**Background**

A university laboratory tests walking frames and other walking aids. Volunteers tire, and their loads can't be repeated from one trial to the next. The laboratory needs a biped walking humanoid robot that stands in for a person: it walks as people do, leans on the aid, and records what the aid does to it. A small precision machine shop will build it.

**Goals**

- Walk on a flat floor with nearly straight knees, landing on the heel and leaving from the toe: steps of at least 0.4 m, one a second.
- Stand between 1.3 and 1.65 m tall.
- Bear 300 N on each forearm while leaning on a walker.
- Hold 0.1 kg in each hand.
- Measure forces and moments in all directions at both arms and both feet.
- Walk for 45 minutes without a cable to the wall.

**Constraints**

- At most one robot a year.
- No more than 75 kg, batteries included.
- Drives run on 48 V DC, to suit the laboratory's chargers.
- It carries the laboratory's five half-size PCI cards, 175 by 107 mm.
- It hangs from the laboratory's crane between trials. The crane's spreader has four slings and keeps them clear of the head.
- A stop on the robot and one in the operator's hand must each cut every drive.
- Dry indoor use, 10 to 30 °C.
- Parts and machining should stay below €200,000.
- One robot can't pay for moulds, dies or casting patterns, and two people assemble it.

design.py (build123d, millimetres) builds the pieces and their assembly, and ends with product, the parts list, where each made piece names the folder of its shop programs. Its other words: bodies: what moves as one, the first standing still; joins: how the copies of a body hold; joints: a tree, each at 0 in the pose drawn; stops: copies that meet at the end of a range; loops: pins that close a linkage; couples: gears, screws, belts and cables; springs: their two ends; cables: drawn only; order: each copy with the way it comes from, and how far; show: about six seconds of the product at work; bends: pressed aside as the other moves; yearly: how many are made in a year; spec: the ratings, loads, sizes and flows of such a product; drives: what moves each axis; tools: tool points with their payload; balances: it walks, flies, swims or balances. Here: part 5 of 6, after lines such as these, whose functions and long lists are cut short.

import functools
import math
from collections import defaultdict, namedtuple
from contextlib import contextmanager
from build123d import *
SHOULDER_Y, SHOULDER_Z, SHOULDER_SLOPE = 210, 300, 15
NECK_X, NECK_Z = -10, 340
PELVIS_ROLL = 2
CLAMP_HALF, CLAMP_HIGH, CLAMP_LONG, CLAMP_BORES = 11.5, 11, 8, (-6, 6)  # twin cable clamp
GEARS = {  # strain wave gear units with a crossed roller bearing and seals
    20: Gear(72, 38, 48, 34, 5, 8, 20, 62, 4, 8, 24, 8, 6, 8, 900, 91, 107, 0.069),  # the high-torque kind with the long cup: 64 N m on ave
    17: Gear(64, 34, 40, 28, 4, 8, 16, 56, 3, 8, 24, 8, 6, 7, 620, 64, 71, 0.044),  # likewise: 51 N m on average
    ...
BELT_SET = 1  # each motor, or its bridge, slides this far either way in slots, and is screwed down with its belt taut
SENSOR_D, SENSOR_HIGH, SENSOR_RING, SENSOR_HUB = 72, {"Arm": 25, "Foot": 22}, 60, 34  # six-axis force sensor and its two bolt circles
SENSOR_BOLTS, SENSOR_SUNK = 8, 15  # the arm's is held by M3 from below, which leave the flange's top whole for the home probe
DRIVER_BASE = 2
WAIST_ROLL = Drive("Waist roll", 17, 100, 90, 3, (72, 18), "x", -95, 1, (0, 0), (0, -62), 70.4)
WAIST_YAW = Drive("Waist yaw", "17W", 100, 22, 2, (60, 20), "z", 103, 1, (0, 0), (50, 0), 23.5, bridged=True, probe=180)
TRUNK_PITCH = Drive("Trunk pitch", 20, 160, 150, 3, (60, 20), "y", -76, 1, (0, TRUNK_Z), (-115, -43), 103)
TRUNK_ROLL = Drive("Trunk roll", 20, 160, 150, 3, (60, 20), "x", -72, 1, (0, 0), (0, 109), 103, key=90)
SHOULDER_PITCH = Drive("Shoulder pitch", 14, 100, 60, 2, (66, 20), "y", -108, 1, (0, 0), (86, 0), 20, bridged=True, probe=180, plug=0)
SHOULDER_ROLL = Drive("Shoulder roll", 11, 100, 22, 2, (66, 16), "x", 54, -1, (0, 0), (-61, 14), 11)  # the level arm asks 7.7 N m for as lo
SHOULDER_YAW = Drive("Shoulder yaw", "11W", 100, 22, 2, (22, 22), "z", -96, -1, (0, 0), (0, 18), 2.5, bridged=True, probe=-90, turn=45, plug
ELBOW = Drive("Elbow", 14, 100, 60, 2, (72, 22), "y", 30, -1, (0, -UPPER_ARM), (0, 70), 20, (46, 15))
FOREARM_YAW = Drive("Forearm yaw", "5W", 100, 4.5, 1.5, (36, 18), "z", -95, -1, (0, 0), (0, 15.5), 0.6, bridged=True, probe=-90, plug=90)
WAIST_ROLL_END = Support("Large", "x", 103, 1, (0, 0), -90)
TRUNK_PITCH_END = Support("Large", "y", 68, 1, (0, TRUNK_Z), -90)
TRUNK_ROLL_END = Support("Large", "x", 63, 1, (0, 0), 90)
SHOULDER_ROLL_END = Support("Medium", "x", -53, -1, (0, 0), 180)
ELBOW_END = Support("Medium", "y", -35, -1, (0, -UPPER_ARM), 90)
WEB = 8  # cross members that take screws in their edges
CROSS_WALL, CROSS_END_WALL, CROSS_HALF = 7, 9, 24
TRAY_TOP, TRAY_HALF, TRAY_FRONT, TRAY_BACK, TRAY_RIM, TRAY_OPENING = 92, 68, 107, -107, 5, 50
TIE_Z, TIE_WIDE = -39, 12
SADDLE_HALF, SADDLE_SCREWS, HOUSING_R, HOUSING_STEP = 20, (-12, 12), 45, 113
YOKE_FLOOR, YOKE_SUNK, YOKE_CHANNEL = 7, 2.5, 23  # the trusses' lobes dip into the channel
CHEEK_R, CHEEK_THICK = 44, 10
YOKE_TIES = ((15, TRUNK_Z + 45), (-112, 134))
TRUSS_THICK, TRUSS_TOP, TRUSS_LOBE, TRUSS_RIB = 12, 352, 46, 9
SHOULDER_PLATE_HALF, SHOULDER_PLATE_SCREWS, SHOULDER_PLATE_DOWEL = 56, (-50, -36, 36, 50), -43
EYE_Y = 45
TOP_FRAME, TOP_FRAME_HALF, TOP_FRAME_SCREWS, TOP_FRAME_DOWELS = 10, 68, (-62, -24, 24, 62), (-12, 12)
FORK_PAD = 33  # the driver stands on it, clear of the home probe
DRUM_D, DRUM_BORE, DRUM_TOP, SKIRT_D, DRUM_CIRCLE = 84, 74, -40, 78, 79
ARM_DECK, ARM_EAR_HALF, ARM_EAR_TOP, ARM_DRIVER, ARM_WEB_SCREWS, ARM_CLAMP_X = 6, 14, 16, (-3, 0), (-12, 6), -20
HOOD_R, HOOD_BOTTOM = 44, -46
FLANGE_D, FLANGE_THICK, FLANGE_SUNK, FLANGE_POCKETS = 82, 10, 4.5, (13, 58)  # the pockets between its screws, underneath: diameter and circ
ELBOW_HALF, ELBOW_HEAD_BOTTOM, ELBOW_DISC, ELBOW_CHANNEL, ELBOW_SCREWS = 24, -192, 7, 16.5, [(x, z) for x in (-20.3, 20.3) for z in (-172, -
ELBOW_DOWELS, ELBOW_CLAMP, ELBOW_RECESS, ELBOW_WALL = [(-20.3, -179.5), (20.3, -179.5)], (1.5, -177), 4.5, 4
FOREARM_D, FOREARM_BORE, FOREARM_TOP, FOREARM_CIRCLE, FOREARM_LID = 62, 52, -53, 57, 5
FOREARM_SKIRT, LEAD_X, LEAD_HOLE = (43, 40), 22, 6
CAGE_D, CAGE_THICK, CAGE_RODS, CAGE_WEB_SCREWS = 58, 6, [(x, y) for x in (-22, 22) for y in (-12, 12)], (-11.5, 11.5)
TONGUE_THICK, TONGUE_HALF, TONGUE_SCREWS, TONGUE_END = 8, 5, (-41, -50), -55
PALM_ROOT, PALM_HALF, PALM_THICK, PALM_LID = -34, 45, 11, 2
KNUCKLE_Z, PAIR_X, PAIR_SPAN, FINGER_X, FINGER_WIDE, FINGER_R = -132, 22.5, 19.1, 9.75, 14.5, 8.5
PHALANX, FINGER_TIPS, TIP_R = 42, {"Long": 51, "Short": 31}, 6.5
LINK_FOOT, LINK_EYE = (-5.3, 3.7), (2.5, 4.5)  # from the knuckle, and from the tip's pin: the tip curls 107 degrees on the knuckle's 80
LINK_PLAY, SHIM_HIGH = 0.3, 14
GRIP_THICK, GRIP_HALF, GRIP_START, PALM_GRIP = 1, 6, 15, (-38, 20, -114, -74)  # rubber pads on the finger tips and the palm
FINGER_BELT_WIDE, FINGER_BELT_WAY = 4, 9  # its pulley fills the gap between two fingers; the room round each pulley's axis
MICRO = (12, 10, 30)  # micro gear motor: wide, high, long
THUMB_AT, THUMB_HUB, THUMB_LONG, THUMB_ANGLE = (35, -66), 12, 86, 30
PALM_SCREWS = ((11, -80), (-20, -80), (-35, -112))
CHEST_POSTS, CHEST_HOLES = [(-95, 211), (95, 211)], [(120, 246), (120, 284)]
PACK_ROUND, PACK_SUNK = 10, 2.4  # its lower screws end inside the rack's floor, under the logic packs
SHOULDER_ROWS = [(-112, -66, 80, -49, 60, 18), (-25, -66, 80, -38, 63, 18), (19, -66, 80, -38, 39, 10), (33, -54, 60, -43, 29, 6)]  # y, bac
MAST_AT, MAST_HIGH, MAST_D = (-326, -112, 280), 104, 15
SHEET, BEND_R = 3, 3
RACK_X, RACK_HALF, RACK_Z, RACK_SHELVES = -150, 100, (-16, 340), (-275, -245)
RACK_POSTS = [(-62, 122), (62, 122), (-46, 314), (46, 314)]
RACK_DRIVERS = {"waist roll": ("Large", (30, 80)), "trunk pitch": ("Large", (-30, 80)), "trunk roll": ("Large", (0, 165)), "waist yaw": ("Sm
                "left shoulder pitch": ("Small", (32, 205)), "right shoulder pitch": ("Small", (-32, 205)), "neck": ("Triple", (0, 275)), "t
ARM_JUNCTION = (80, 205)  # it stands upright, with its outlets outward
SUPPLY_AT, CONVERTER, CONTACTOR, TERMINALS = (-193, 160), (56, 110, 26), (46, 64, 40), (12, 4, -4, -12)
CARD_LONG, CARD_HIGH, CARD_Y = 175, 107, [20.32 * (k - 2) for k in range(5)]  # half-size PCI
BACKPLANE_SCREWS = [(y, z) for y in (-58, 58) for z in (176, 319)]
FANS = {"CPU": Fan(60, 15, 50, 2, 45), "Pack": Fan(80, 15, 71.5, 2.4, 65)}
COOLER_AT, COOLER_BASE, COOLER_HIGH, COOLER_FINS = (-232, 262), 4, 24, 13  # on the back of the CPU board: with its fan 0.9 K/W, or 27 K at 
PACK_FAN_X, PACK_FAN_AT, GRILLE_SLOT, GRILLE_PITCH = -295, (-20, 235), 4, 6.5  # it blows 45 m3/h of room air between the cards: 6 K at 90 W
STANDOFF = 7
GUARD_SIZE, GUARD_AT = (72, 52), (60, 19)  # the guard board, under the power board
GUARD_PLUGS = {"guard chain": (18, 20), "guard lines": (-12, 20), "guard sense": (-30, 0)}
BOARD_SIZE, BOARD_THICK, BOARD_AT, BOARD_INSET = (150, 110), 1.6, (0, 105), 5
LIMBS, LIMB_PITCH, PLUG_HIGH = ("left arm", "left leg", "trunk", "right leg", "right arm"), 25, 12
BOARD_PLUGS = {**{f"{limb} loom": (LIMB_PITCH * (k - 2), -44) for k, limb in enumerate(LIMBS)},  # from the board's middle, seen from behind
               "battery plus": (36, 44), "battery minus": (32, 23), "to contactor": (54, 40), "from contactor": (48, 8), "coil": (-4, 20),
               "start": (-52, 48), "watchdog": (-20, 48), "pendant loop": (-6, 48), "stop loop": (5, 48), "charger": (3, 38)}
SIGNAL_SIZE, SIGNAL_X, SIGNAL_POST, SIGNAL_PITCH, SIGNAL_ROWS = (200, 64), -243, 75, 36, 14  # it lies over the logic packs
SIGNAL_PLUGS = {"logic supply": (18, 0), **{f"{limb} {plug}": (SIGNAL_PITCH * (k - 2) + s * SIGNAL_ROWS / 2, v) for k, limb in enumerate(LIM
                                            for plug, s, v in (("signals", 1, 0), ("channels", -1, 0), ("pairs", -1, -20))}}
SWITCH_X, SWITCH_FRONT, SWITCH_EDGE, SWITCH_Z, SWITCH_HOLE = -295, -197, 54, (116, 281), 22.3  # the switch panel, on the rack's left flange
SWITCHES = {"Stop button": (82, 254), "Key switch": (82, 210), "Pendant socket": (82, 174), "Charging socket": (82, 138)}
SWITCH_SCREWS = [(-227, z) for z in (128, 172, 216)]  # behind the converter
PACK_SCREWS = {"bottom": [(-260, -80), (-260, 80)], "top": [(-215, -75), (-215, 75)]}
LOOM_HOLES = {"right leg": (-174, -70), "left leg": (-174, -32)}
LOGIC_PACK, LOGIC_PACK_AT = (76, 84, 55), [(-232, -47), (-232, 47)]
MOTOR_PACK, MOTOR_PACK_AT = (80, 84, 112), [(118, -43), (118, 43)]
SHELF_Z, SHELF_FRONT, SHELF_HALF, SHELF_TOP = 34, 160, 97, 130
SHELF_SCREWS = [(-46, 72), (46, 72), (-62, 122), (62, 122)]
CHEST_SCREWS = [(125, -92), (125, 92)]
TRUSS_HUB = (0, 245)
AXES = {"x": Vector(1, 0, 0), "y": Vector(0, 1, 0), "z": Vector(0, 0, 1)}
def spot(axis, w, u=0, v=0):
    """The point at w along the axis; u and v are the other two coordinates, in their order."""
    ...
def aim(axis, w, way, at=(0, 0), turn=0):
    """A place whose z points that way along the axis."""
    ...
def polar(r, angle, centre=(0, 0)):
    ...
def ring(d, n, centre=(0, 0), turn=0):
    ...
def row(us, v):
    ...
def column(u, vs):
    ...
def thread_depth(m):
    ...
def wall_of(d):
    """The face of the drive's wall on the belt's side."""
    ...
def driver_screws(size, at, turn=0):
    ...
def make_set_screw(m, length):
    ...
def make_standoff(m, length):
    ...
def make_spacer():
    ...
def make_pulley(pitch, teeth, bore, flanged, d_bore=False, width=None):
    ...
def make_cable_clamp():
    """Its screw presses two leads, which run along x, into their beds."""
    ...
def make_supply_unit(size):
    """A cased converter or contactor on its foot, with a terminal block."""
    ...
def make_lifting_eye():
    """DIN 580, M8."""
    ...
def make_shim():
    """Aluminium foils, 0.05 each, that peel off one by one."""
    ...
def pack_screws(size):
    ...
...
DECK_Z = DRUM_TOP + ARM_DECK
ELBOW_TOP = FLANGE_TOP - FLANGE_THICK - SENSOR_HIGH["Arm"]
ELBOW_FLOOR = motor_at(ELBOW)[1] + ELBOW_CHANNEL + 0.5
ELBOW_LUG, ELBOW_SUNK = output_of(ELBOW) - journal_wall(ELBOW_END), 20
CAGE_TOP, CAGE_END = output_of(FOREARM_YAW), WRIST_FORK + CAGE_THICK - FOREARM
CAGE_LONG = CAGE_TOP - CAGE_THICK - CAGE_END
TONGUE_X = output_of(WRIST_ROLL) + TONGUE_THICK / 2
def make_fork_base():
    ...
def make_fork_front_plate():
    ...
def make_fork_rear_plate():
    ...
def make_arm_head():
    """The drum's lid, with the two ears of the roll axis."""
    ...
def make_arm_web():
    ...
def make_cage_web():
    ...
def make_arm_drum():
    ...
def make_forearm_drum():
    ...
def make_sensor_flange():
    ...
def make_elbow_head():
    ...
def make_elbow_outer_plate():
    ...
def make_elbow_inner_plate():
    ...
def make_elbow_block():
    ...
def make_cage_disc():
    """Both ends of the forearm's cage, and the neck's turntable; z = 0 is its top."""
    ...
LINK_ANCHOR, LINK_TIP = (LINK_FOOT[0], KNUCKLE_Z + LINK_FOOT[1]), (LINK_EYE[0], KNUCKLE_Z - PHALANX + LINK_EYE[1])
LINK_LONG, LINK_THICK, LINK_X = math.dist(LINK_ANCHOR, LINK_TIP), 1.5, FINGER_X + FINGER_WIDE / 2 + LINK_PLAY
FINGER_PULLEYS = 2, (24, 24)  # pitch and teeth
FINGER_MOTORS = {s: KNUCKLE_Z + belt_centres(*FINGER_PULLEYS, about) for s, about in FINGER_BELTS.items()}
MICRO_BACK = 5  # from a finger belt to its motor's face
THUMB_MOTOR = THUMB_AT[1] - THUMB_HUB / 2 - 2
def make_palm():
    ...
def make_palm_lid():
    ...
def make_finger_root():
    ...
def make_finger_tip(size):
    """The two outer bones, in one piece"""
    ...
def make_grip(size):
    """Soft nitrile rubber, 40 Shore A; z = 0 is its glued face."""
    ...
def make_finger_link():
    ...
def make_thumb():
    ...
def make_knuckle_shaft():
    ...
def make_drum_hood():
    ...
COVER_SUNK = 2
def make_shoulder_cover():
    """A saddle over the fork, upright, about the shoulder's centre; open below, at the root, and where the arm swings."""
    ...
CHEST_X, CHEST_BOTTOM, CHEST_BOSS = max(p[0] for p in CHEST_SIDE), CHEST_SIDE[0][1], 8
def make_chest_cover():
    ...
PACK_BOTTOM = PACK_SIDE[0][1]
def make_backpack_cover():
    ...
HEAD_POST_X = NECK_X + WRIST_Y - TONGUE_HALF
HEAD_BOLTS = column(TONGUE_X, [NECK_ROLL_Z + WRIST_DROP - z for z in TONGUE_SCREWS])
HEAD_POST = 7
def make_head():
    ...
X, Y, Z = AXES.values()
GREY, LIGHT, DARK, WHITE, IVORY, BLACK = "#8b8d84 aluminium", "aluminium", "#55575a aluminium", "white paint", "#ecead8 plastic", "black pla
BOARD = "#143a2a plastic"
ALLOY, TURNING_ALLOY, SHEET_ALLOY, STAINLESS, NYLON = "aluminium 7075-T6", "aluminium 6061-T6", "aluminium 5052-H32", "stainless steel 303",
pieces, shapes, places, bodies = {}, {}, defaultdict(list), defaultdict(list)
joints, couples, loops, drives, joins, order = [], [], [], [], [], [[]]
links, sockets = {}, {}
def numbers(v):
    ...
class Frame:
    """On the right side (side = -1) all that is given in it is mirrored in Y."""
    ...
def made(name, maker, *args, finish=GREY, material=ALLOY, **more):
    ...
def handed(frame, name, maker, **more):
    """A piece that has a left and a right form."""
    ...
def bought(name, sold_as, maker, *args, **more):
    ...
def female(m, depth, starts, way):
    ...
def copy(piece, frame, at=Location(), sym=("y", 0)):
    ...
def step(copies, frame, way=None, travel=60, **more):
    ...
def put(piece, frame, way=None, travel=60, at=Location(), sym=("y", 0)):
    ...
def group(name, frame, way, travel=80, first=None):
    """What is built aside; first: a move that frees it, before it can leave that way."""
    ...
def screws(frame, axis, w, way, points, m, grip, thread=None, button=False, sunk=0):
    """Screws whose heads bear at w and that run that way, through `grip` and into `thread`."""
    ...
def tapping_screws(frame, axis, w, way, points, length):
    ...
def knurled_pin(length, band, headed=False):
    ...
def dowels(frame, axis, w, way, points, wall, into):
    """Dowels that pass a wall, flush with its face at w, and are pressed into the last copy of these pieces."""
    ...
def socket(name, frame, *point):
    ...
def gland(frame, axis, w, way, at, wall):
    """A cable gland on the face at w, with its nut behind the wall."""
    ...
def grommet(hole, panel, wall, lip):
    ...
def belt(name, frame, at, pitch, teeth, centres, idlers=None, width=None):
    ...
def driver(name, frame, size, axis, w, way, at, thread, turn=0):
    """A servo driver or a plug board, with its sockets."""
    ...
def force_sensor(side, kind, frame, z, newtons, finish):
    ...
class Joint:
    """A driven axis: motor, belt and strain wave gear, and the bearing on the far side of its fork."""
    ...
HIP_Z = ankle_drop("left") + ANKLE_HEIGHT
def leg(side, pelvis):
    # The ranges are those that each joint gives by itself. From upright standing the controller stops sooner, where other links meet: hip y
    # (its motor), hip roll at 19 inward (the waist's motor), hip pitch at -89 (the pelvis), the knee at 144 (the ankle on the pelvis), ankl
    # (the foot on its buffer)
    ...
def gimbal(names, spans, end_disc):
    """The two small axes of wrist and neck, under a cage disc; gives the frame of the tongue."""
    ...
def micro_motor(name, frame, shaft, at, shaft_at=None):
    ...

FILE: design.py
def hand(side, wrist):
    """Two pairs of fingers and a thumb."""
    nylon, (pitch, teeth) = dict(finish=IVORY, material=NYLON), FINGER_PULLEYS
    rubber, slant = dict(finish=IVORY, material="rubber NBR"), math.degrees(math.atan2(LINK_TIP[1] - LINK_ANCHOR[1], LINK_TIP[0] - LINK_ANCHOR[0]))
    wheel = bought("Finger pulley", f"timing pulley {pitch}GT, {teeth[0]} teeth, D bore 3, to press on", make_pulley, pitch, teeth[0], 3, False, True, FINGER_BELT_WIDE, material="acetal (POM)", finish=BLACK)
    shim = bought("Belt shim", f"laminated shim {MICRO[2]} x {SHIM_HIGH}, peeled to suit", make_shim, material=SHEET_ALLOY, finish=LIGHT)
    palm = put(handed(wrist, "palm", make_palm, **nylon), wrist)
    joins.append([put(knurled_pin(10, (2.5, 7.5)), wrist, X, 20, aim("x", -5, 1, LINK_ANCHOR)), palm, "press"])
    for s, pair, fingers in ((1, "first fingers", (("middle", -1, "Long"), ("index", 1, "Long"))), (-1, "last fingers", (("ring", 1, "Long"), ("little", -1, "Short")))):
        name, x, z = f"{side} {pair}", s * PAIR_X, FINGER_MOTORS[s]
        knuckle, spindle = wrist.hinge(name, (x, 0, KNUCKLE_Z), -X, (0, 80)), wrist.hinge(f"{name} motor", (x, 0, z), -X).at(Pos(-x, 0, -z))
        for finger, k, size in fingers:
            tip = knuckle.hinge(f"{side} {finger} tip", (k * FINGER_X, 0, -PHALANX), -X)
            rod = wrist.hinge(f"{side} {finger} link", (x + k * LINK_X, *LINK_ANCHOR), -X)
            with group(f"{side} {finger} finger", wrist, -Z, 30, first=X * (2.2 * s) if k != s else None):
                put(made("Finger root", make_finger_root, **nylon), knuckle, at=Pos(k * FINGER_X, 0, 0), sym=("x", 0))
                bone = put(made(f"{size} finger tip", make_finger_tip, size, **nylon), tip, -Z, 20, sym=("x", 0))
                joins.append([put(knurled_pin(14, (11, 13.5)), tip, X, 16, aim("x", -7, 1)), bone, "press"])
                inside = spot("x", 0, *polar(1, 180 + math.degrees(math.asin((FINGER_R - TIP_R) / (FINGER_TIPS[size] - TIP_R)))))
                joins.append([put(made(f"{size} finger grip", make_grip, size, **rubber), tip, -Y, 10, Plane(inside * FINGER_R, X, inside).location, ("x", 0)), bone, "glue"])
                with group(f"{side} {finger} link", tip, X * k, 7):
                    put(made("Finger link", make_finger_link, finish=LIGHT), rod, at=aim("x", 0, k, turn=slant))
                    joins.append([put(knurled_pin(5, (0.5, 3), True), tip, X * k, 7, aim("x", k * (LINK_X - FINGER_X + LINK_THICK + LINK_PLAY - 5), k, LINK_EYE)), bone, "press"])
            loops.append({"between": [rod.body, tip.body], "at": numbers(wrist.point(x + k * LINK_X, *LINK_TIP)), "axis": numbers(wrist.way(X))})
        joins.append([put(knurled_pin(5, (0.5, 3)), wrist, X * s, 8, aim("x", s * PALM_HALF, -s, LINK_ANCHOR)), palm, "press"])
        with group(f"{name} drive", wrist, -Y, 20):
            micro_motor(name, wrist, spindle, aim("x", x - s * MICRO_BACK, -s, (0, z), 90))
            small = put(wheel, spindle, X * s, 12, aim("x", x, -s, (0, z), 90))
        joins.append([small, f"Finger motor shaft-{len(places['Finger motor shaft'])}", "press"])
        large = put(wheel, knuckle, -Y, 12, aim("x", 0, 1))
        band = belt(pair.capitalize(), wrist, aim("x", x, 1, (0, KNUCKLE_Z), 90), pitch, teeth, z - KNUCKLE_Z, width=FINGER_BELT_WIDE)  # round the loose pulley, before the shaft closes the way
        joins.append([put(bought("Knuckle shaft", "D shaft 3 x 44, stainless", make_knuckle_shaft, material=STAINLESS), knuckle, X * s, 50, aim("x", 0, 1)), large, "press"])
        step([copy(shim, wrist, Pos(x - s * (MICRO_BACK + MICRO[2] / 2), 0, z + k * (MICRO[0] + BELT_SET) / 2), ("x", 0)) for k in (-1, 1)], wrist, -Y, 16)
        couples.append({"follows": spindle.body, "drive": name, "between": [small, large], "belt": band})
    thumb = wrist.hinge(f"{side} thumb", spot("y", 0, *THUMB_AT), -Z, (0, 80))
    with group(f"{side} thumb drive", wrist, -Y, 30):
        digit = put(made("Thumb", make_thumb, **nylon), thumb)
        joins.append([micro_motor(thumb.body, wrist, thumb, aim("z", THUMB_MOTOR, -1, (THUMB_AT[0], 0)), aim("z", THUMB_MOTOR - THUMB_AT[1], -1)), digit, "press"])
    lid = put(handed(wrist, "palm lid", make_palm_lid, **nylon), wrist, -Y, 20)
    joins.append([put(made("Palm grip", make_grip, "Palm", **rubber), wrist, -Y, 10, Plane.XZ.offset(PALM_THICK).location, ("z", GRIP_THICK / 2)), lid, "glue"])
    tapping_screws(wrist, "y", PALM_THICK - 4, -1, PALM_SCREWS, 13)


def arm(side, chest):
    mount = chest.at(Pos(0, SHOULDER_Y, SHOULDER_Z) * Rot(SHOULDER_SLOPE, 0, 0))
    pitch = Joint(f"{side} shoulder pitch", mount, SHOULDER_PITCH, (-180, 180))
    fork, upright = pitch.link, pitch.link.at(Rot(-SHOULDER_SLOPE, 0, 0))
    roll = Joint(f"{side} shoulder roll", fork, SHOULDER_ROLL, (-17, 196), SHOULDER_ROLL_END, zero=-SHOULDER_SLOPE)
    upper = roll.link
    yaw = Joint(f"{side} shoulder yaw", upper, SHOULDER_YAW, (-180, 180))
    lower = yaw.link
    elbow = Joint(f"{side} elbow", lower, ELBOW, (-10, 130), ELBOW_END, -1)
    twist = Joint(f"{side} forearm yaw", elbow.link, FOREARM_YAW, (-180, 180))
    cage, plain = twist.link, dict(finish=LIGHT)
    with group(f"{side} arm", mount, Y, 110):
        put(made("Sensor flange", make_sensor_flange, material=TURNING_ALLOY, **plain), lower, sym=("x", 0))
        yaw.gear(FLANGE_THICK - FLANGE_SUNK)
        yaw.pulley()
        force_sensor(side, "Arm", lower, ELBOW_TOP, 500, "#1c2cb0 aluminium")
        screws(lower, "z", ELBOW_TOP + SENSOR_SUNK, 1, ring(SENSOR_RING, SENSOR_BOLTS), 3, SENSOR_HIGH["Arm"] - SENSOR_SUNK, sunk=SENSOR_SUNK)
        put(made("Arm drum", make_arm_drum, material=TURNING_ALLOY, **plain), upper, Z, 40, sym=("x", 0))
        yaw.case()
        yaw.drive()
        with group(f"{side} arm head", upper, Z, 40):
            put(made("Arm head", make_arm_head, **plain), upper)
            roll.gear(CROSS_WALL)
            put(made("Arm web", make_arm_web, **plain), upper, Z, 60)
            screws(upper, "z", DRUM_TOP, 1, row(ARM_WEB_SCREWS, 0), 3, ARM_DECK)
            for name, s, turn in (("elbow", 1, 0), ("shoulder yaw", -1, 180)):
                driver(f"{side} {name}", upper, "Small", "y", s * WEB / 2, s, ARM_DRIVER, 3, turn)
            put(clamp := bought("Cable clamp", "twin cable clamp for 4 to 5 mm, M3", make_cable_clamp, finish=BLACK, material="PA6"), upper, Z, 15, Pos(ARM_CLAMP_X, 0, ARM_EAR_TOP))
            screws(upper, "z", ARM_EAR_TOP + CLAMP_HIGH, -1, [(ARM_CLAMP_X, 0)], 3, CLAMP_HIGH)
        screws(upper, "z", DECK_Z, -1, ring(DRUM_CIRCLE, 4), 2.5, ARM_DECK)
        put(made("Drum hood", make_drum_hood, finish=BLACK, material=NYLON), upper, Z, 80)
        for s in (1, -1):
            screws(upper, "y", s * HOOD_R, -s, [(0, DRUM_TOP + ARM_DECK / 2)], 3, HOOD_R - DRUM_D / 2, button=True)
        put(made("Elbow head", make_elbow_head, **plain), lower, -Z, 20, sym=("x", 0))
        screws(lower, "z", ELBOW_FLOOR + 4.5, 1, ring(SENSOR_HUB, 4), 4, ELBOW_TOP - ELBOW_FLOOR - 4.5, sunk=4.5)
        put(clamp, lower, -X, 15, aim("x", -ELBOW_HALF, -1, ELBOW_CLAMP))
        screws(lower, "x", -ELBOW_HALF - CLAMP_HIGH, 1, [ELBOW_CLAMP], 3, CLAMP_HIGH, ELBOW_WALL + 1)
        with group(f"{side} forearm", lower, Y, 80):
            put(made("Cage disc", make_cage_disc, **plain), cage, at=Pos(0, 0, CAGE_TOP), sym=("x", 0))
            twist.gear(CAGE_THICK - 2.2)
            twist.pulley()
            rod = bought("Cage rod", f"hexagon spacer M3 x {CAGE_LONG}", make_standoff, 3, CAGE_LONG, material=TURNING_ALLOY, threads=female(3, CAGE_LONG, [(0, 0, 0)], Z), **plain)
            step([copy(rod, cage, Pos(*p, CAGE_END)) for p in CAGE_RODS], cage, -Z, 10)
            screws(cage, "z", CAGE_TOP, -1, CAGE_RODS, 3, CAGE_THICK)
            put(made("Forearm drum", make_forearm_drum, material=TURNING_ALLOY, **plain), elbow.link, Z, 30, sym=("x", 0))
            twist.case()
            twist.drive()
            with group(f"{side} wrist", cage, -Z, 50):
                put("Cage disc", cage, at=Pos(0, 0, CAGE_END), sym=("x", 0))
                put(made("Cage web", make_cage_web, **plain), cage, Z, 10, Pos(0, 0, CAGE_END))
                screws(cage, "z", CAGE_END - CAGE_THICK, 1, row(CAGE_WEB_SCREWS, 0), 3, CAGE_THICK)
                wrist = gimbal((f"{side} wrist pitch", f"{side} wrist roll"), ((-47, 47), (-115, 41)), cage.at(Pos(0, 0, CAGE_END)))
                for name, s, turn in (("wrist", 1, 0), ("hand", -1, 180)):
                    driver(f"{side} {name}", cage, "Triple", "y", s * WEB / 2, s, (0, CAGE_END + CAGE_LONG / 2), 3, turn)
            screws(cage, "z", CAGE_END - CAGE_THICK, 1, CAGE_RODS, 3, CAGE_THICK)
            with group(f"{side} elbow block", elbow.link, Z, 30):
                put(made("Elbow block", make_elbow_block, **plain), elbow.link, sym=("x", 0))
                put(grommet(LEAD_HOLE, FOREARM_LID, 0.8, 0.8), elbow.link, -Z, 8, Pos(-LEAD_X, 0, FOREARM_TOP))
            screws(elbow.link, "z", FOREARM_TOP + FOREARM_LID, -1, ring(FOREARM_CIRCLE, 4), 2.5, FOREARM_LID)
            elbow.gear(ELBOW_LUG - ELBOW_SUNK, ELBOW_SUNK)
            put(made("Elbow outer plate", make_elbow_outer_plate, **plain), lower, Y, 30, sym=("x", 0))
            elbow.case()
            elbow.drive()
        dowels(lower, "y", wall_of(ELBOW), -1, ELBOW_DOWELS, GEARS[ELBOW.gear].plate, ["Elbow head"])
        screws(lower, "y", wall_of(ELBOW), -1, ELBOW_SCREWS, 3, GEARS[ELBOW.gear].plate)
        put(made("Elbow inner plate", make_elbow_inner_plate, **plain), lower, -Y, 30, sym=("x", 0))
        dowels(lower, "y", ELBOW_END.face, 1, ELBOW_DOWELS, WEB, ["Elbow head"])
        screws(lower, "y", ELBOW_END.face, 1, ELBOW_SCREWS, 3, WEB)
        elbow.support("Elbow block", WEB)
        with group(f"{side} hand", wrist, -Z, 30):
            hand(side, wrist)
        screws(wrist, "y", PALM_THICK - 3, -1, column(TONGUE_X, TONGUE_SCREWS), 3, PALM_THICK - 3 - TONGUE_HALF, 8)
        put(handed(fork, "fork front plate", make_fork_front_plate, **plain), fork, X, 30)
        roll.case()
        roll.drive()
        with group(f"{side} shoulder base", fork, -Y, 30):
            put(base := handed(fork, "fork base", make_fork_base, **plain), fork)
            pitch.gear(WEB - 4.2)
            driver(f"{side} shoulder roll", fork, "Small", "z", FORK_PAD, 1, FORK_DRIVER, None)
            put(made("Shoulder plate", make_shoulder_plate, finish=DARK), mount, -Y, 30, sym=("z", 0))
            pitch.case()
            pitch.drive()
        dowels(fork, "x", wall_of(SHOULDER_ROLL), -1, FORK_PIN, GEARS[SHOULDER_ROLL.gear].plate, [base])
        screws(fork, "x", wall_of(SHOULDER_ROLL), -1, FORK_BOLTS, 3, GEARS[SHOULDER_ROLL.gear].plate)
        put(handed(fork, "fork rear plate", make_fork_rear_plate, **plain), fork, -X, 30)
        dowels(fork, "x", SHOULDER_ROLL_END.face, 1, FORK_PIN, WEB, [base])
        screws(fork, "x", SHOULDER_ROLL_END.face, 1, FORK_BOLTS, 3, WEB)
        roll.support("Arm head")
    for x, truss_plate in zip(TRUSS_MIDDLES, ("Rear truss", "Front truss")):
        dowels(mount, "y", SHOULDER_PITCH.face, -1, [(x, SHOULDER_PLATE_DOWEL)], GEARS[SHOULDER_PITCH.gear].plate, [truss_plate])
        screws(mount, "y", SHOULDER_PITCH.face, -1, column(x, SHOULDER_PLATE_SCREWS), 4, GEARS[SHOULDER_PITCH.gear].plate, button=True)
    put(handed(fork, "shoulder cover", make_shoulder_cover, finish=WHITE, material=NYLON), upright, Z, 110)
    for x, end, way in ((SHOULDER_ROWS[0][2] - COVER_SUNK, FORK_X[1], -1), (SHOULDER_ROWS[0][1] + COVER_SUNK, FORK_X[0], 1)):
        screws(fork, "x", x, way, FORK_COVER_BOLTS, 3, abs(x - end), 7)
    return wrist


def neck(chest):
    """A forearm drum and a wrist, upside down."""
    base = chest.at(Plane((NECK_X, 0, NECK_Z + FOREARM_TOP), Y, -Z).location)
    yaw = Joint("neck yaw", base, FOREARM_YAW, (-90, 90), sense=-1)
    with group("neck", chest, Z, 80):
        put("Cage disc", yaw.link, at=Pos(0, 0, CAGE_TOP))
        yaw.gear(CAGE_THICK - 2.2)
        yaw.pulley()
        tongue = gimbal(("neck roll", "neck pitch"), ((-20, 20), (-20, 25)), yaw.link.at(Pos(0, 0, CAGE_TOP)))
        put("Forearm drum", base, Z, 30)
        yaw.case()
        yaw.drive()
        put(made("Top frame", make_top_frame, finish=DARK), chest, -Z, 40)
        screws(chest, "z", NECK_Z - TOP_FRAME, 1, ring(FOREARM_CIRCLE, 4, (NECK_X, 0)), 2.5, TOP_FRAME)
    return chest.at(Location(), tongue.body)

def backpack(chest):
    rear, wall = TRUSS_OUTSIDES[0], RACK_X - SHEET
    spacer = bought("Board spacer", f"spacer 6 x 3.2 x {STANDOFF}", make_spacer, material=TURNING_ALLOY, finish=LIGHT)
    post = made("Rack post", make_rack_post, finish=LIGHT, material=TURNING_ALLOY)
    posts(chest, post, rear, -1, RACK_POSTS)
    with group("rack", chest, -X, 60):
        put(made("Rack", make_rack, finish="#1c1c1e aluminium", material=SHEET_ALLOY), chest)
        for name, (size, p) in RACK_DRIVERS.items():
            driver(name, chest, size, "x", RACK_X, 1, p, SHEET)
        for side, s in (("left", 1), ("right", -1)):
            driver(f"{side} arm", Frame(chest.body, chest.place, s), "Junction", "x", RACK_X, 1, ARM_JUNCTION, SHEET, -90)
        for p in LOOM_HOLES.values():
            gland(chest, "z", RACK_Z[0], -1, p, SHEET)
        step([copy(grommet(RACK_WINDOW, SHEET, 3, 2), chest, aim("x", RACK_X, -1, p)) for p in RACK_WINDOWS], chest, X, 8)
    screws(chest, "x", wall, 1, RACK_POSTS, 5, SHEET)
    for piece, at, points in ((bought("Backplane", "PCI backplane, five slots", make_backplane, finish=BOARD, grams=220), Location(), BACKPLANE_SCREWS),
                              (made("Power board", make_power_board, finish=BOARD, material="FR4"), Plane((BACKPLANE_X, *BOARD_AT), -Y, -X).location, BOARD_SCREWS),
                              (made("Guard board", make_guard_board, finish=BOARD, material="FR4"), Plane((BACKPLANE_X, *GUARD_AT), -Y, -X).location, GUARD_BOARD_SCREWS)):
        step([copy(spacer, chest, aim("x", wall, -1, p)) for p in points], chest, -X, 10)
        put(piece, chest, -X, 130, at)
        screws(chest, "x", BACKPLANE_X - BOARD_THICK, 1, points, 3, STANDOFF + BOARD_THICK, SHEET + 0.5)
    for s, name, sold, size, grams in ((1, "Converter", "DC converter 24 V to 5 and 12 V, 150 W", CONVERTER, 290), (-1, "Contactor", "DC contactor 80 V 100 A, coil 48 V", CONTACTOR, 260)):
        y = s * (RACK_SIDE - SHEET)
        put(bought(name, sold, make_supply_unit, size, finish=BLACK, grams=grams), chest, -X, 80, aim("y", y, -s, SUPPLY_AT))
        screws(chest, "y", y - s * SHEET, s, SUPPLY_SCREWS[s], 3, SHEET, SHEET, button=True)
        for k, x in enumerate(TERMINALS, 1):
            socket(f"{name.lower()} {k}", chest, SUPPLY_AT[0] + x, y - s * size[2], SUPPLY_AT[1])
    cards = [("CPU board", "half-size PCI CPU board, 1.26 GHz, with radio and heat sink", [(50, 100, 36, 4), (50, 40, 26, 4)], 420),
             *3 * [("Interface board", "PCI interface board: 16 outputs, 16 counters, 16 digital lines", [(30, 60, 22, 4), (65, 60, 22, 4), (48, 120, 30, 4)], 170)],
             ("Sensor receiver", "PCI receiver for four force sensors", [(48, 70, 28, 4), (48, 125, 20, 4)], 150)]
    for (name, sold, chips, grams), y in zip(cards, CARD_Y):
        cooled = name == "CPU board"
        threads = female(3, 4, [(CARD_SCREW_X, 5, CARD_TOP)], -Z) + female(3, thread_depth(3), [(x, -COOLER_HIGH, z) for x, z in fan_screws("CPU", COOLER_AT) if cooled], Y)
        put(bought(name, sold, make_card, chips, cooled, finish=BOARD, grams=grams, threads=threads), chest, -X, 110, Pos(0, y, 0))
    screws(chest, "z", RACK_Z[1], -1, CARD_SCREWS, 3, SHEET, 4)
    fan(chest, "CPU", "y", CARD_Y[0] - COOLER_HIGH, -1, COOLER_AT)
    screws(chest, "y", CARD_Y[0] - COOLER_HIGH - FANS["CPU"].thick, 1, fan_screws("CPU", COOLER_AT), 3, FANS["CPU"].thick)
    for name, y in zip(("computer", "right card", "trunk card", "left card", "receiver"), CARD_Y):
        for k in range(1, 5):
            socket(f"{name} {k}", chest, BACKPLANE_X - 32 - 14 * k, y + 5, CARD_TOP - CARD_LONG)
    for (y, z), plugs in ((BOARD_AT, BOARD_PLUGS), (GUARD_AT, GUARD_PLUGS)):
        for name, (u, v) in plugs.items():
            socket(name, chest, BACKPLANE_X - BOARD_THICK - PLUG_HIGH, y - u, z + v)
    batteries(chest, "Logic battery", "24 V 4 Ah", LOGIC_PACK, 750, LOGIC_PACK_AT, RACK_Z[0] + SHEET, -X)
    screws(chest, "z", RACK_Z[0], 1, LOGIC_SCREWS, 4, SHEET, button=True)
    pillar = bought("Board pillar", f"hexagon spacer M3 x {SIGNAL_POST}", make_standoff, 3, SIGNAL_POST, material=TURNING_ALLOY, finish=LIGHT, threads=female(3, SIGNAL_POST, [(0, 0, 0)], Z))
    step([copy(pillar, chest, Pos(*p, RACK_Z[0] + SHEET)) for p in SIGNAL_SCREWS], chest, -X, 80)
    screws(chest, "z", RACK_Z[0], 1, SIGNAL_SCREWS, 3, SHEET, button=True)
    put(made("Signal board", make_signal_board, finish=BOARD, material="FR4"), chest, -X, 80, Plane((SIGNAL_X, 0, SIGNAL_Z), -Y, Z).location)
    screws(chest, "z", SIGNAL_Z + BOARD_THICK, -1, SIGNAL_SCREWS, 3, BOARD_THICK)
    for name, (u, v) in SIGNAL_PLUGS.items():
        socket(name, chest, SIGNAL_X + v, -u, SIGNAL_Z + BOARD_THICK + PLUG_HIGH)
    stud = lambda d, to: [{"male": True, "d": d, "pitch": 1, "from": [0, 0, 0], "to": to}]
    nut = lambda d: bought(f"Panel nut M{d}", f"panel nut M{d}x1", make_panel_nut, d, material="brass C360", threads=[{"male": False, "d": d, "pitch": 1, "from": [0, 0, 0], "to": [0, 0, 4]}])
    # Each switch is drawn in one piece with its moving button or lock
    fittings = [("latching stop button 22 mm, 2 NC, 60 V DC 2 A", "red plastic", 50, make_stop_button), ("key switch 22 mm, off, on and sprung start, two poles, 60 V DC 10 A", "nickel", 55, make_key_switch),
                ("panel socket 22 mm, two poles, 60 V DC 2 A, with bridging plug", "nickel", 30, make_panel_socket, 2), ("panel socket 22 mm, four poles, 60 V DC 5 A", "nickel", 30, make_panel_socket, 4)]
    with group("switch panel", chest, -X, 110):
        put(made("Switch panel", make_switch_panel, finish="#1c1c1e aluminium", material=SHEET_ALLOY), chest)
        for (name, at), (sold, finish, grams, *maker) in zip(SWITCHES.items(), fittings):
            put(bought(name, sold, *maker, finish=finish, grams=grams, threads=stud(22, [0, 0, -16])), chest, -X, 40, aim("x", SWITCH_X, -1, at))
            put(nut(22), chest, X, 40, aim("x", SWITCH_X + SHEET, 1, at))
            for k, p in enumerate(ring(11, 5, at), 1):
                socket(f"{name.lower()} {k}", chest, SWITCH_X + 36, *p)
    screws(chest, "y", RACK_SIDE + SHEET, -1, SWITCH_SCREWS, 4, SHEET, SHEET, button=True)
    with group("backpack cover", chest, -X, 260):
        put(made("Backpack cover", make_backpack_cover, finish=WHITE, material=NYLON), chest)
        put(bought("Antenna", "whip antenna 2.4 GHz, M8 stud", make_antenna, finish="white plastic", grams=25, threads=stud(8, [PANEL + 8, 0, 0])), chest, -X, 65, Pos(MAST_FLAT, *MAST_AT[1:]))
        put(nut(8), chest, X, 40, aim("x", MAST_FLAT + PANEL + 1, 1, MAST_AT[1:]))
        fan(chest, "Pack", "x", PACK_FAN_X, 1, PACK_FAN_AT, sucks=True)
        tapping_screws(chest, "x", PACK_FAN_X + FANS["Pack"].thick, -1, fan_screws("Pack", PACK_FAN_AT), 22)
    socket("antenna", chest, MAST_FLAT + PANEL + 8, *MAST_AT[1:])
    screws(chest, "z", PACK_BOTTOM + PACK_SUNK, 1, PACK_SCREWS["bottom"], 3, RACK_Z[0] - PACK_BOTTOM - PACK_SUNK, SHEET, button=True, sunk=PACK_SUNK)
    screws(chest, "z", RACK_Z[1] + 5, -1, PACK_SCREWS["top"], 3, 5, SHEET, button=True, sunk=45)


def fan(chest, kind, axis, w, way, at, sucks=False):
    """A fan on the face at w, which blows onto that face or sucks from it; its lead leaves below."""
    f = FANS[kind]
    piece = bought(f"{kind} fan", f"fan 12 V {f.watts} W, {f.side} x {f.side} x {f.thick}", make_fan, kind, finish=BLACK, grams=f.grams)
    put(piece, chest, AXES[axis] * way, 20, aim(axis, w + way * f.thick, -way, at) if sucks else aim(axis, w, way, at))
    socket(f"{kind.lower()} fan", chest, spot(axis, w + way * f.thick / 2, at[0], at[1] - f.side / 2))


def posts(chest, piece, x, way, points):
    """Posts that stand on a truss, on studs."""
    stud = bought("Stud M5x20", "ISO4026 M5x20", make_set_screw, 5, 20)
    step([copy(stud, chest, aim("x", x + 10 * way, way, p)) for p in points], chest, X * way, 15)
    step([copy(piece, chest, aim("x", x, way, p)) for p in points], chest, X * way, 15)


def batteries(chest, name, rating, size, grams, points, z, way):
    pack = bought(name, f"lithium-ion pack {rating} with protection board, fuse and thermistor", make_battery, size, finish=BLACK, grams=grams, threads=female(4, thread_depth(4), [(*p, 0) for p in pack_screws(size)], Z))
    step([copy(pack, chest, Pos(*p, z)) for p in points], chest, way, 100)
    for side, p in zip(("right", "left"), points):
        for pole, y in (("", 0), (" plus", -4), (" minus", 4)):
            socket(f"{side} {name.lower()}{pole}", chest, p[0], p[1] + y, z + size[2])


def robot():
    pelvis = links["pelvis"] = Frame("pelvis", Pos(0, 0, HIP_Z) * Rot(PELVIS_ROLL, 0, 0))
    other = lambda frame: Frame(frame.body, frame.place, -1)
    roll = Joint("waist roll", pelvis, WAIST_ROLL, (-16, 16), WAIST_ROLL_END)
    saddle = roll.link
    yaw = Joint("waist yaw", saddle, WAIST_YAW, (-180, 180))
    yoke = yaw.link
    pitch = Joint("trunk pitch", yoke, TRUNK_PITCH, (-30, 45), TRUNK_PITCH_END)
    lean = Joint("trunk roll", pitch.link, TRUNK_ROLL, (-50, 50), TRUNK_ROLL_END, reverse=True)
    chest, dark = lean.link, dict(finish=DARK)
    put(made("Pelvis tray", make_pelvis_tray), pelvis)
    with group("waist drive", pelvis, -Z, 120):
        put(made("Saddle rear leg", make_saddle_rear_leg), saddle)
        roll.gear(WEB)
        put(made("Waist rear plate", make_waist_rear_plate), pelvis, -X, 30)
        roll.case()
        put(made("Tie bar", make_tie_bar), pelvis, X, 60)
        screws(pelvis, "x", wall_of(WAIST_ROLL), 1, [(0, TIE_Z)], 4, GEARS[WAIST_ROLL.gear].plate, button=True)
        roll.drive()
        put(made("Waist front plate", make_waist_front_plate), pelvis, X, 20)
        put(made("Saddle front leg", make_saddle_front_leg), saddle, -X, 20)
        roll.support("Saddle front leg")
        screws(pelvis, "x", WAIST_ROLL_END.face, -1, [(0, TIE_Z)], 4, WEB, button=True)
    dowels(pelvis, "z", TRAY_TOP, -1, TRAY_PINS, TRAY_TOP - TRAY_BOTTOM, 2 * ["Waist rear plate"] + 2 * ["Waist front plate"])
    screws(pelvis, "z", TRAY_TOP - 4.5, -1, TRAY_BOLTS, 4, TRAY_TOP - 4.5 - TRAY_BOTTOM)
    leg("left", pelvis)
    leg("right", other(pelvis))
    with group("saddle", saddle, Z, 100):
        put(made("Yoke base", make_yoke_base), yoke)
        yaw.gear(YOKE_FLOOR - YOKE_SUNK)
        put(made("Saddle", make_saddle, finish=LIGHT), saddle, -Z, 50)
        yaw.case()
        yaw.drive()
    dowels(saddle, "z", WAIST_YAW.face, -1, row(SADDLE_LEGS, 0), GEARS[WAIST_YAW.gear].plate, ["Saddle rear leg", "Saddle front leg"])
    screws(saddle, "z", WAIST_YAW.face, -1, [(x, y) for x in SADDLE_LEGS for y in SADDLE_SCREWS], 4, GEARS[WAIST_YAW.gear].plate)
    with group("trunk joint", yoke, -Y, 60):
        put(made("Trunk cross", make_trunk_cross, **dark), pitch.link)
        pitch.gear(CROSS_WALL)
        lean.gear(CROSS_WALL)
        put(made("Rear truss", make_rear_truss, **dark), chest, -X, 30)
        lean.case()
        lean.drive()
        put(made("Right cheek", make_right_cheek), yoke, -Y, 30)
        pitch.case()
        pitch.drive()
    tie = made("Yoke tie", make_yoke_tie, finish=GREY, material=TURNING_ALLOY)
    step([copy(tie, yoke, aim("y", YOKE_SIDES[0], 1, p)) for p in YOKE_TIES], yoke, Y, 140)
    dowels(yoke, "y", YOKE_SIDES[0] - CHEEK_THICK, 1, YOKE_PINS, CHEEK_THICK, ["Yoke base"])
    screws(yoke, "y", YOKE_SIDES[0] - CHEEK_THICK, 1, [*YOKE_BOLTS, *YOKE_TIES], 5, CHEEK_THICK)
    put(made("Left cheek", make_left_cheek), yoke, Y, 30)
    dowels(yoke, "y", TRUNK_PITCH_END.face, -1, YOKE_PINS, WEB, ["Yoke base"])
    screws(yoke, "y", TRUNK_PITCH_END.face, -1, [*YOKE_BOLTS, *YOKE_TIES], 5, WEB)
    pitch.support("Trunk cross")
    head = neck(chest)
    dowels(chest, "x", TRUSS_OUTSIDES[0], 1, TOP_FRAME_PINS, TRUSS_THICK, ["Top frame"])
    screws(chest, "x", TRUSS_OUTSIDES[0] + 4.5, 1, TOP_FRAME_BOLTS, 4, TRUSS_THICK - 4.5)
    with group("front truss", chest, X, 60):
        put(made("Front truss", make_front_truss, **dark), chest)
        put(bought("Gyro", "three-axis rate gyro 5 V", make_gyro, finish=BLACK, grams=60), chest, -X, 10, aim("x", TRUSS_INSIDES[1], -1, TRUSS_HUB, 90))
        screws(chest, "x", TRUSS_INSIDES[1] - DRIVER_BASE, 1, driver_screws("Small", TRUSS_HUB, 90), 3, DRIVER_BASE)
    socket("gyro", chest, TRUSS_INSIDES[1] - 22, *TRUSS_HUB)
    dowels(chest, "x", TRUSS_OUTSIDES[1], -1, TOP_FRAME_PINS, TRUSS_THICK, ["Top frame"])
    screws(chest, "x", TRUSS_OUTSIDES[1] - 4.5, -1, TOP_FRAME_BOLTS, 4, TRUSS_THICK - 4.5)
    lean.support("Trunk cross")
    eye = bought("Lifting eye", "lifting eye bolt DIN 580 M8", make_lifting_eye, finish="zinc steel", grams=45, threads=[{"male": True, "d": 8, "pitch": 1.25, "from": [0, 0, 0], "to": [0, 0, -13]}])
    step([copy(eye, chest, Pos(x, s * EYE_Y, TRUSS_TOP) * Rot(0, 0, 90)) for x in TRUSS_MIDDLES for s in (1, -1)], chest, Z, 16)
    hands = arm("left", chest), arm("right", other(chest))
    put(made("Battery shelf", make_battery_shelf, material=SHEET_ALLOY, **dark), chest, X, 40)
    screws(chest, "x", TRUSS_OUTSIDES[1] + SHEET, -1, SHELF_SCREWS, 5, SHEET, 10)
    batteries(chest, "Motor battery", "24 V 9 Ah, 100 A peak,", MOTOR_PACK, 1600, MOTOR_PACK_AT, SHELF_Z + SHEET, X)
    screws(chest, "z", SHELF_Z, 1, MOTOR_PACK_SCREWS, 4, SHEET, button=True)
    posts(chest, made("Chest post", make_chest_post, finish=LIGHT, material=TURNING_ALLOY), TRUSS_OUTSIDES[1], 1, CHEST_POSTS)
    backpack(chest)
    put(made("Chest cover", make_chest_cover, finish=WHITE, material=NYLON), chest, X, 150)
    screws(chest, "x", CHEST_X - 5, -1, CHEST_POSTS, 5, CHEST_BOSS - 5)
    screws(chest, "z", SHELF_Z - 5, 1, CHEST_SCREWS, 3, 5, SHEET, button=True, sunk=SHELF_Z - CHEST_BOTTOM)
    put(made("Head", make_head, finish=WHITE, material=NYLON), head, Z, 140)
    screws(head, "x", HEAD_POST_X - HEAD_POST, 1, HEAD_BOLTS, 3, HEAD_POST, 9, sunk=60)
    return hands


HANDS = robot()


# ================================================================ cables
LIMB_LEADS = [
    ("thigh 3", "shank in", 8, {
        "hip pitch": [(27, -16, -209), (-4, -30, -256)],
        "knee": [(-25, -14, -4), (-13, -3, -41), (-3, -15, -73), (6, -24, -124), (23, 2, -141), (30, 34, -120)]}),
    ("thigh 4", "knee in", 5, {"hip pitch": [(25, 1, -180), (31, -28, -146), (66, -32, -126), (87, -32, -158), (89, -26, -207)]}),
    ("thigh 1", "hip yaw in", 5, {"hip pitch": [(31, -17, -152), (67, -25, -126), (90, -28, -146)]}),
    ("thigh 5", "hip roll in", 5, {"hip pitch": [(34, -6, -207), (61, -30, -237), (90, 2, -226)]}),
    ("thigh 2", "hip pitch in", 5, {"hip pitch": [(37, -14, -166), (64, -17, -129), (90, 17, -156)]}),
    ("knee out", "knee motor", 4, {"hip pitch": [(92, -32, -231), (73, -43, -243)]}),
    ("hip pitch out", "hip pitch motor", 4, {"hip pitch": [(92, 26, -168), (73, -21, -128)]}),
    ("hip roll out", "hip roll motor", 4, {
        "hip pitch": [(92, 38, -193), (55, -12, -125), (7, -27, -127), (-28, -28, -136), (-55, -4, -132), (-43, 52, -131)],
        "hip yaw": [(-32, 53, -71), (-26, 19, -58)]}),
    ("hip yaw out", "hip yaw motor", 4, {"hip pitch": [(88, -13, -156), (60, -26, -128), (1, -30, -136), (-52, -38, -128), (-118, -34, -112), (-117, -26, -78)]}),
    ("hip yaw home", "hip yaw motor", 3, {
        "pelvis": [(35, 52, 83), (31, 43, 78), (18, 39, 65), (-25, 43, 58), (-68, 47, 54), (-92, 50, 28), (-96, 49, -1), (-96, 51, -20), (-85, 60, -25), (-78, 65, -19)]}),
    ("hip roll home", "hip roll motor", 3, {"hip yaw": [(-53, 10, 42), (-53, 26, 40), (-50, 31, 20), (-46, 19, -36)]}),
    ("hip pitch home", "hip pitch motor", 3, {"hip pitch": [(36, -66, -51), (63, -45, -94)]}),
    ("knee home", "knee motor", 3, {"hip pitch": [(-7, -63, -251), (-9, -42, -233)]}),
    ("shank 1", "ankle roll in", 5, {"knee": [(9, 8, -95)]}),
    ("shank 2", "ankle pitch in", 5, {"knee": [(29, 9, -103)]}),
    ("ankle pitch out", "ankle pitch motor", 4, {"knee": [(37, -12, -153), (26, -28, -165)]}),
    ("ankle roll out", "ankle roll motor", 4, {
        "knee": [(15, 4, -124), (-2, -26, -157), (-38, -38, -205), (-9, -65, -250)],
        "ankle roll": [(33, -65, -25)]}),
    ("shank 3", "foot force sensor", 5, {
        "knee": [(18, -18, -125), (-2, -29, -168), (-21, -27, -191), (-45, -19, -204), (-69, -7, -222)],
        "ankle roll": [(-102, 3, 0), (-88, 3, -62)]}),
    ("ankle pitch home", "ankle pitch motor", 3, {"knee": [(-20, -54, -224), (-39, -37, -197)]}),
    ("ankle roll home", "ankle roll motor", 3, {"ankle roll": [(50, -16, -41)]}),
    ("arm 1", "shoulder roll in", 4, {
        "trunk roll": [(-113, 82, 210), (-98, 93, 177), (-96, 123, 171), (-96, 148, 201)],
        "shoulder pitch": [(-61, -65, -53), (-59, -62, -10), (-56, -62, 35), (-36, -64, 62), (-14, -72, 61)]}),
    ("arm 2", "shoulder yaw in", 4, {
        "trunk roll": [(-112, 82, 199), (-97, 93, 165), (-91, 126, 162), (-89, 148, 195)],
        "shoulder pitch": [(-64, -54, -49), (-56, -58, -9), (-58, -48, 28)],
        "shoulder roll": [(-49, -16, 25), (-26, -6, 21.5, X), (-14, -6, 21.5, X), (24, 11, 36), (38, -6, 38), (28, -24, 28)]}),
    ("arm 3", "elbow in", 4, {
        "trunk roll": [(-112, 84, 189), (-98, 95, 153), (-88, 130, 150), (-85, 146, 193)],
        "shoulder pitch": [(-59, -46, -53), (-60, -38, -14), (-60, -31, 17)],
        "shoulder roll": [(-54, -8, 26), (-26, 6, 21.5, X), (-14, 6, 21.5, X), (24, -5, 24), (36, 13, 23), (22, 30, 18)]}),
    ("arm 4", "arm force sensor", 3, {
        "trunk roll": [(-117, 91, 184), (-113, 97, 140), (-120, 121, 125), (-124, 144, 145), (-127, 145, 248), (-113, 164, 287)],
        "shoulder roll": [(-81, -21, -30), (-57, -16, -80)],
        "shoulder yaw": [(-58, -8, -128)]}),
    ("arm 5", "wrist in", 5, {
        "trunk roll": [(-118, 91, 170), (-120, 96, 132), (-127, 123, 115), (-133, 152, 140), (-135, 149, 245), (-112, 161, 294)],
        "shoulder roll": [(-68, -27, -41), (-42, -28, -78)],
        "shoulder yaw": [(-31, -49, -148), (-29.5, -5, -171, Y), (-29.5, 8, -171, Y), (-42, 38, -198), (-48, 13, -254)],
        "elbow": [(-50, 0, -62)],
        "forearm yaw": [(-36, -20, -108), (-2, -39, -118), (30, -24, -119), (49, 15, -118), (30, 38, -123), (13, 36, -126)]}),
    ("arm 6", "hand in", 5, {
        "trunk roll": [(-113, 84, 161), (-106, 90, 117), (-109, 122, 102), (-114, 151, 130), (-122, 143, 224), (-108, 159, 283)],
        "shoulder roll": [(-61, -37, -51), (-38, -44, -82)],
        "shoulder yaw": [(-41, -43, -147), (-29.5, -5, -183, Y), (-29.5, 8, -183, Y), (-36, 36, -206), (-49, 23, -263)],
        "elbow": [(-49, 16, -66)],
        "forearm yaw": [(-29, 26, -109), (5, 41, -115), (34, 24, -125), (49, -15, -125), (31, -38, -126), (13, -36, -127)]}),
    ("shoulder roll out", "shoulder roll motor", 3, {"shoulder pitch": [(-9, -66, 52)]}),
    ("shoulder roll home", "shoulder roll motor", 3, {"shoulder pitch": [(-57, -46, 6)]}),
    ("shoulder pitch home", "shoulder pitch motor", 3, {"trunk roll": [(-14, 73, 258), (33, 43, 273), (82, 30, 285), (118, 15, 276), (116, 11, 254)]}),
    ("shoulder yaw out", "shoulder yaw motor", 3, {"shoulder roll": [(-4, -26, 23), (3, -22, 33), (8, 10, 36), (26, 26, 5), (26, 27, -12)]}),
    ("shoulder yaw home", "shoulder yaw motor", 3, {"shoulder roll": [(-7, -20, -45), (12, -19, -24), (21, -3, -17), (22, 14, -19), (19, 19, -20)]}),
    ("elbow out", "elbow motor", 4, {
        "shoulder roll": [(-13, 27, 13), (-28, 24, 20), (-46, -17, 28), (-31, -45, 1), (-46, -21, -59), (-51, -39, -119)],
        "shoulder yaw": [(-17, -67, -170)]}),
    ("elbow home", "elbow motor", 3, {"shoulder yaw": [(1, -55, -199)]}),
    ("wrist 1", "forearm yaw motor", 3, {
        "forearm yaw": [(-18, 33, -121)],
        "elbow": [(-44, 16, -65), (-24, 16, -37)]}),
    ("forearm yaw home", "forearm yaw motor", 3, {"elbow": [(-15, -8, -71), (-22, 0, -54, Z), (-22, 0, -47, Z), (-33, -7, -22), (-46, 25, -8)]}),
    ("wrist 3", "wrist pitch motor", 3, {"forearm yaw": [(46, 29, -140), (33, -40, -154)]}),
    ("wrist pitch home", "wrist pitch motor", 3, {"forearm yaw": [(-6, -56, -176), (-9, -48, -153)]}),
    ("wrist 2", "wrist roll motor", 3, {"forearm yaw": [(26, 24, -138), (42, 0, -170)]}),
    ("wrist roll home", "wrist roll motor", 3, {"wrist pitch": [(-29, 26, -34), (33, 19, -14)]}),
    ("hand 1", "first fingers motor", 3, {
        "forearm yaw": [(-17, -29, -149), (-41, -14, -189)],
        "wrist pitch": [(-39, -19, -22)],
        "wrist roll": [(-12, -28, 1), (10, -7, -3), (11.5, -6, -36, -Z), (9, 0, -57), (-20, -5, -69), (-34, -6, -86), (-30, -1, -105)]}),
    ("hand 2", "last fingers motor", 3, {
        "forearm yaw": [(-17, -25, -148), (-34, -17, -184)],
        "wrist pitch": [(-23, -24, -17)],
        "wrist roll": [(-13, -18, -6), (3, -10, -19), (11.5, -6, -36, -Z), (24, -6, -75), (19, -6, -88)]}),
    ("hand 3", "thumb motor", 3, {
        "forearm yaw": [(-22, -26, -147), (-42, -22, -181)],
        "wrist pitch": [(-34, -23, -19)],
        "wrist roll": [(-15, -16, -5), (6, -11, -16), (11.5, -6, -36, -Z), (19, -7, -78), (18, -7, -95), (28, -5, -103)]})]
TRUNK_LEADS = [
    ("left motor battery plus", "battery plus", 6, {
        "trunk roll": [(109, 27, 170), (64, -25, 194), (0, -44, 226), (-74, -54, 268), (-121, -72, 295), (-151, -80, 305, -X), (-184, -69, 276), (-192, -54, 200), (-185, -46, 163)]}),
    ("right motor battery minus", "battery minus", 6, {
        "trunk roll": [(101, -40, 173), (66, -43, 189), (0, -54, 222), (-73, -61, 260), (-121, -76, 288), (-151, -80, 297, -X), (-181, -71, 274), (-185, -55, 200), (-186, -43, 147)]}),
    ("right motor battery plus", "left motor battery minus", 6, {"trunk roll": [(118, 0, 170)]}),
    ("to contactor", "contactor 2", 6, {"trunk roll": [(-182, -58, 153)]}),
    ("from contactor", "contactor 3", 6, {"trunk roll": [(-195, -50, 135)]}),
    ("coil", "contactor 4", 3, {"trunk roll": [(-203, -30, 140)]}),
    ("left shoulder pitch out", "left shoulder pitch motor", 4, {"trunk roll": [(-82, 47, 205), (-24, 39, 205), (33, 23, 203), (89, 12, 199), (119, 10, 217), (119, 10, 233)]}),
    ("right shoulder pitch out", "right shoulder pitch motor", 4, {"trunk roll": [(-81, -40, 204), (-22, -35, 197), (37, -26, 197), (89, -12, 199), (119, -10, 217), (119, -10, 233)]}),
    ("trunk 3", "waist roll in", 5, {"trunk roll": [(-120, 8, 98)]}),
    ("trunk 2", "trunk pitch in", 5, {"trunk roll": [(-120, -28, 95)]}),
    ("trunk 4", "trunk roll in", 5, {"trunk roll": [(-29, 45, 165)]}),
    ("trunk 5", "waist yaw in", 4, {"trunk roll": [(-120, 5, 160)]}),
    ("trunk 7", "left shoulder pitch in", 4, {"trunk roll": [(-122, 42, 160)]}),
    ("trunk 1", "right shoulder pitch in", 4, {"trunk roll": [(-122, -48, 160)]}),
    ("trunk 6", "neck in", 4, {"trunk roll": [(-118, 19, 150), (-114, 8, 246)]}),
    ("waist roll out", "waist roll motor", 11, {
        "trunk roll": [(-108, 74, 87), (-59, 102, 98), (10, 104, 96), (56, 105, 66), (55, 105, 14), (16, 104, -24)],
        "pelvis": [(-79, 90, 134), (-132, 60, 68), (-138, 36, -11), (-125, 29, -77), (-74, 38, -150), (-6, 30, -134), (8, 18, -105)]}),
    ("waist yaw out", "waist yaw motor", 4, {
        "trunk roll": [(-118, 27, 163), (-125, 46, 107), (-100, 66, 36)],
        "waist yaw": [(-108, 105, 176), (-70, 135, 154), (-5, 138, 170), (34, 122, 167), (58, 92, 153)],
        "waist roll": [(43, 39, 108), (44, 39, 53), (53, 36, 26), (52, 19, 17)]}),
    ("trunk pitch out", "trunk pitch motor", 5, {
        "trunk roll": [(-113, 1, 82), (-101, 48, 78), (-104, 72, 30)],
        "waist yaw": [(-116, 63, 195), (-120, 43, 174)]}),
    ("trunk roll out", "trunk roll motor", 5, {"trunk roll": [(-77, 24, 161), (-9, 33, 169), (28, 18, 137)]}),
    ("neck 2", "neck yaw motor", 3, {"trunk roll": [(-112, 2, 286), (-61, -17, 300), (-12, -31, 314), (3, -20, 320)]}),
    ("neck 1", "neck roll motor", 3, {
        "trunk roll": [(-116, -22, 240), (-104, -57, 258), (-100, -34, 305), (-88, -16, 350), (-55, -17, 375)],
        "neck yaw": [(-6, -32, -120)]}),
    ("neck 3", "neck pitch motor", 3, {
        "trunk roll": [(-116, 28, 239), (-104, 62, 259), (-101, 57, 312), (-88, 15, 351), (-52, 17, 384)],
        "neck roll": [(31, -10, 12)]}),
    ("waist roll home", "waist roll motor", 3, {"pelvis": [(109, -2, -43), (104, -3, -53), (50, -3, -66)]}),
    ("waist yaw home", "waist yaw motor", 3, {"waist roll": [(-4, 1, 41), (34, 0, 16)]}),
    ("trunk pitch home", "trunk pitch motor", 3, {"waist yaw": [(-43, 81, 167), (-92, 49, 174)]}),
    ("trunk roll home", "trunk roll motor", 3, {"trunk roll": [(71, 11, 32), (67, 59, 31), (35, 38, 81)]}),
    ("neck yaw home", "neck yaw motor", 3, {"trunk roll": [(-26, -2, 345), (-24, -11, 321), (-12, -31, 317), (3, -28, 319)]}),
    ("neck roll home", "neck roll motor", 3, {"neck yaw": [(5, -56, -138), (9, -48, -115)]}),
    ("neck pitch home", "neck pitch motor", 3, {"neck roll": [(-23, 24, -42), (30, 15, -16)]}),
    ("stop loop", "stop button 1", 4, {"trunk roll": [(-205, 20, 150), (-225, 64, 165), (-236, 70, 235)]}),
    ("pendant loop", "pendant socket 1", 4, {"trunk roll": [(-205, 25, 146), (-232, 66, 152)]}),
    ("start", "key switch 1", 3, {"trunk roll": [(-205, 62, 160), (-230, 70, 195)]}),
    ("charger", "charging socket 1", 4, {"trunk roll": [(-215, 40, 135)]}),
    ("charging socket 2", "key switch 2", 4, {"trunk roll": [(-236, 84, 160), (-238, 84, 192)]}),
    ("watchdog", "guard chain", 3, {"trunk roll": [(-190, 23, 140), (-191, 38, 53)]}),
    ("guard lines", "trunk card 1", 4, {"trunk roll": [(-198, 70, 56), (-209, 30, 105), (-206, 8, 138)]}),
    ("guard sense", "converter 4", 3, {"trunk roll": [(-187, 90, 30), (-192, 80, 75), (-205, 60, 130), (-205, 64, 152)]}),
    ("cpu fan", "computer 2", 3, {"trunk roll": [(-231, -70, 200), (-226, -61, 147), (-223, -47, 144)]}),
    ("pack fan", "converter 1", 3, {
        "trunk roll": [(-286, -20, 160), (-283, -14, 106), (-281, 14, 98), (-279, 30, 140), (-252, 51, 153), (-201, 54, 176), (-184, 60, 164)]}),
    ("left logic battery", "key switch 3", 5, {"trunk roll": [(-205, 55, 58), (-205, 66, 100), (-232, 70, 180)]}),
    ("right logic battery", "key switch 4", 5, {"trunk roll": [(-205, -35, 58), (-203, 20, 100), (-230, 66, 170)]}),
    ("key switch 5", "converter 4", 5, {"trunk roll": [(-229, 58, 200), (-212, 62, 173)]}),
    ("converter 3", "computer 1", 5, {"trunk roll": [(-198, 45, 140), (-203, -15, 140)]}),
    ("converter 2", "logic supply", 5, {"trunk roll": [(-205, 40, 130)]}),
    ("antenna", "computer 4", 3, {
        "trunk roll": [(-280, -112, 250), (-275, -112, 150), (-270, -105, 100), (-271, -80, 100), (-270, -86, 160), (-272, -75, 204), (-277, -53, 163), (-262, -48, 152)]}),
    ("gyro", "trunk card 2", 3, {"trunk roll": [(-10, 30, 255), (-74, 52, 275), (-120, 76, 300), (-151, 86, 306, -X), (-205, 70, 280), (-222, 60, 170), (-222, 30, 140)]}),
    ("left card 2", "left leg channels", 7, {"trunk roll": [(-232, 32, 118)]}),
    ("left card 3", "left arm channels", 7, {"trunk roll": [(-240, 48, 120)]}),
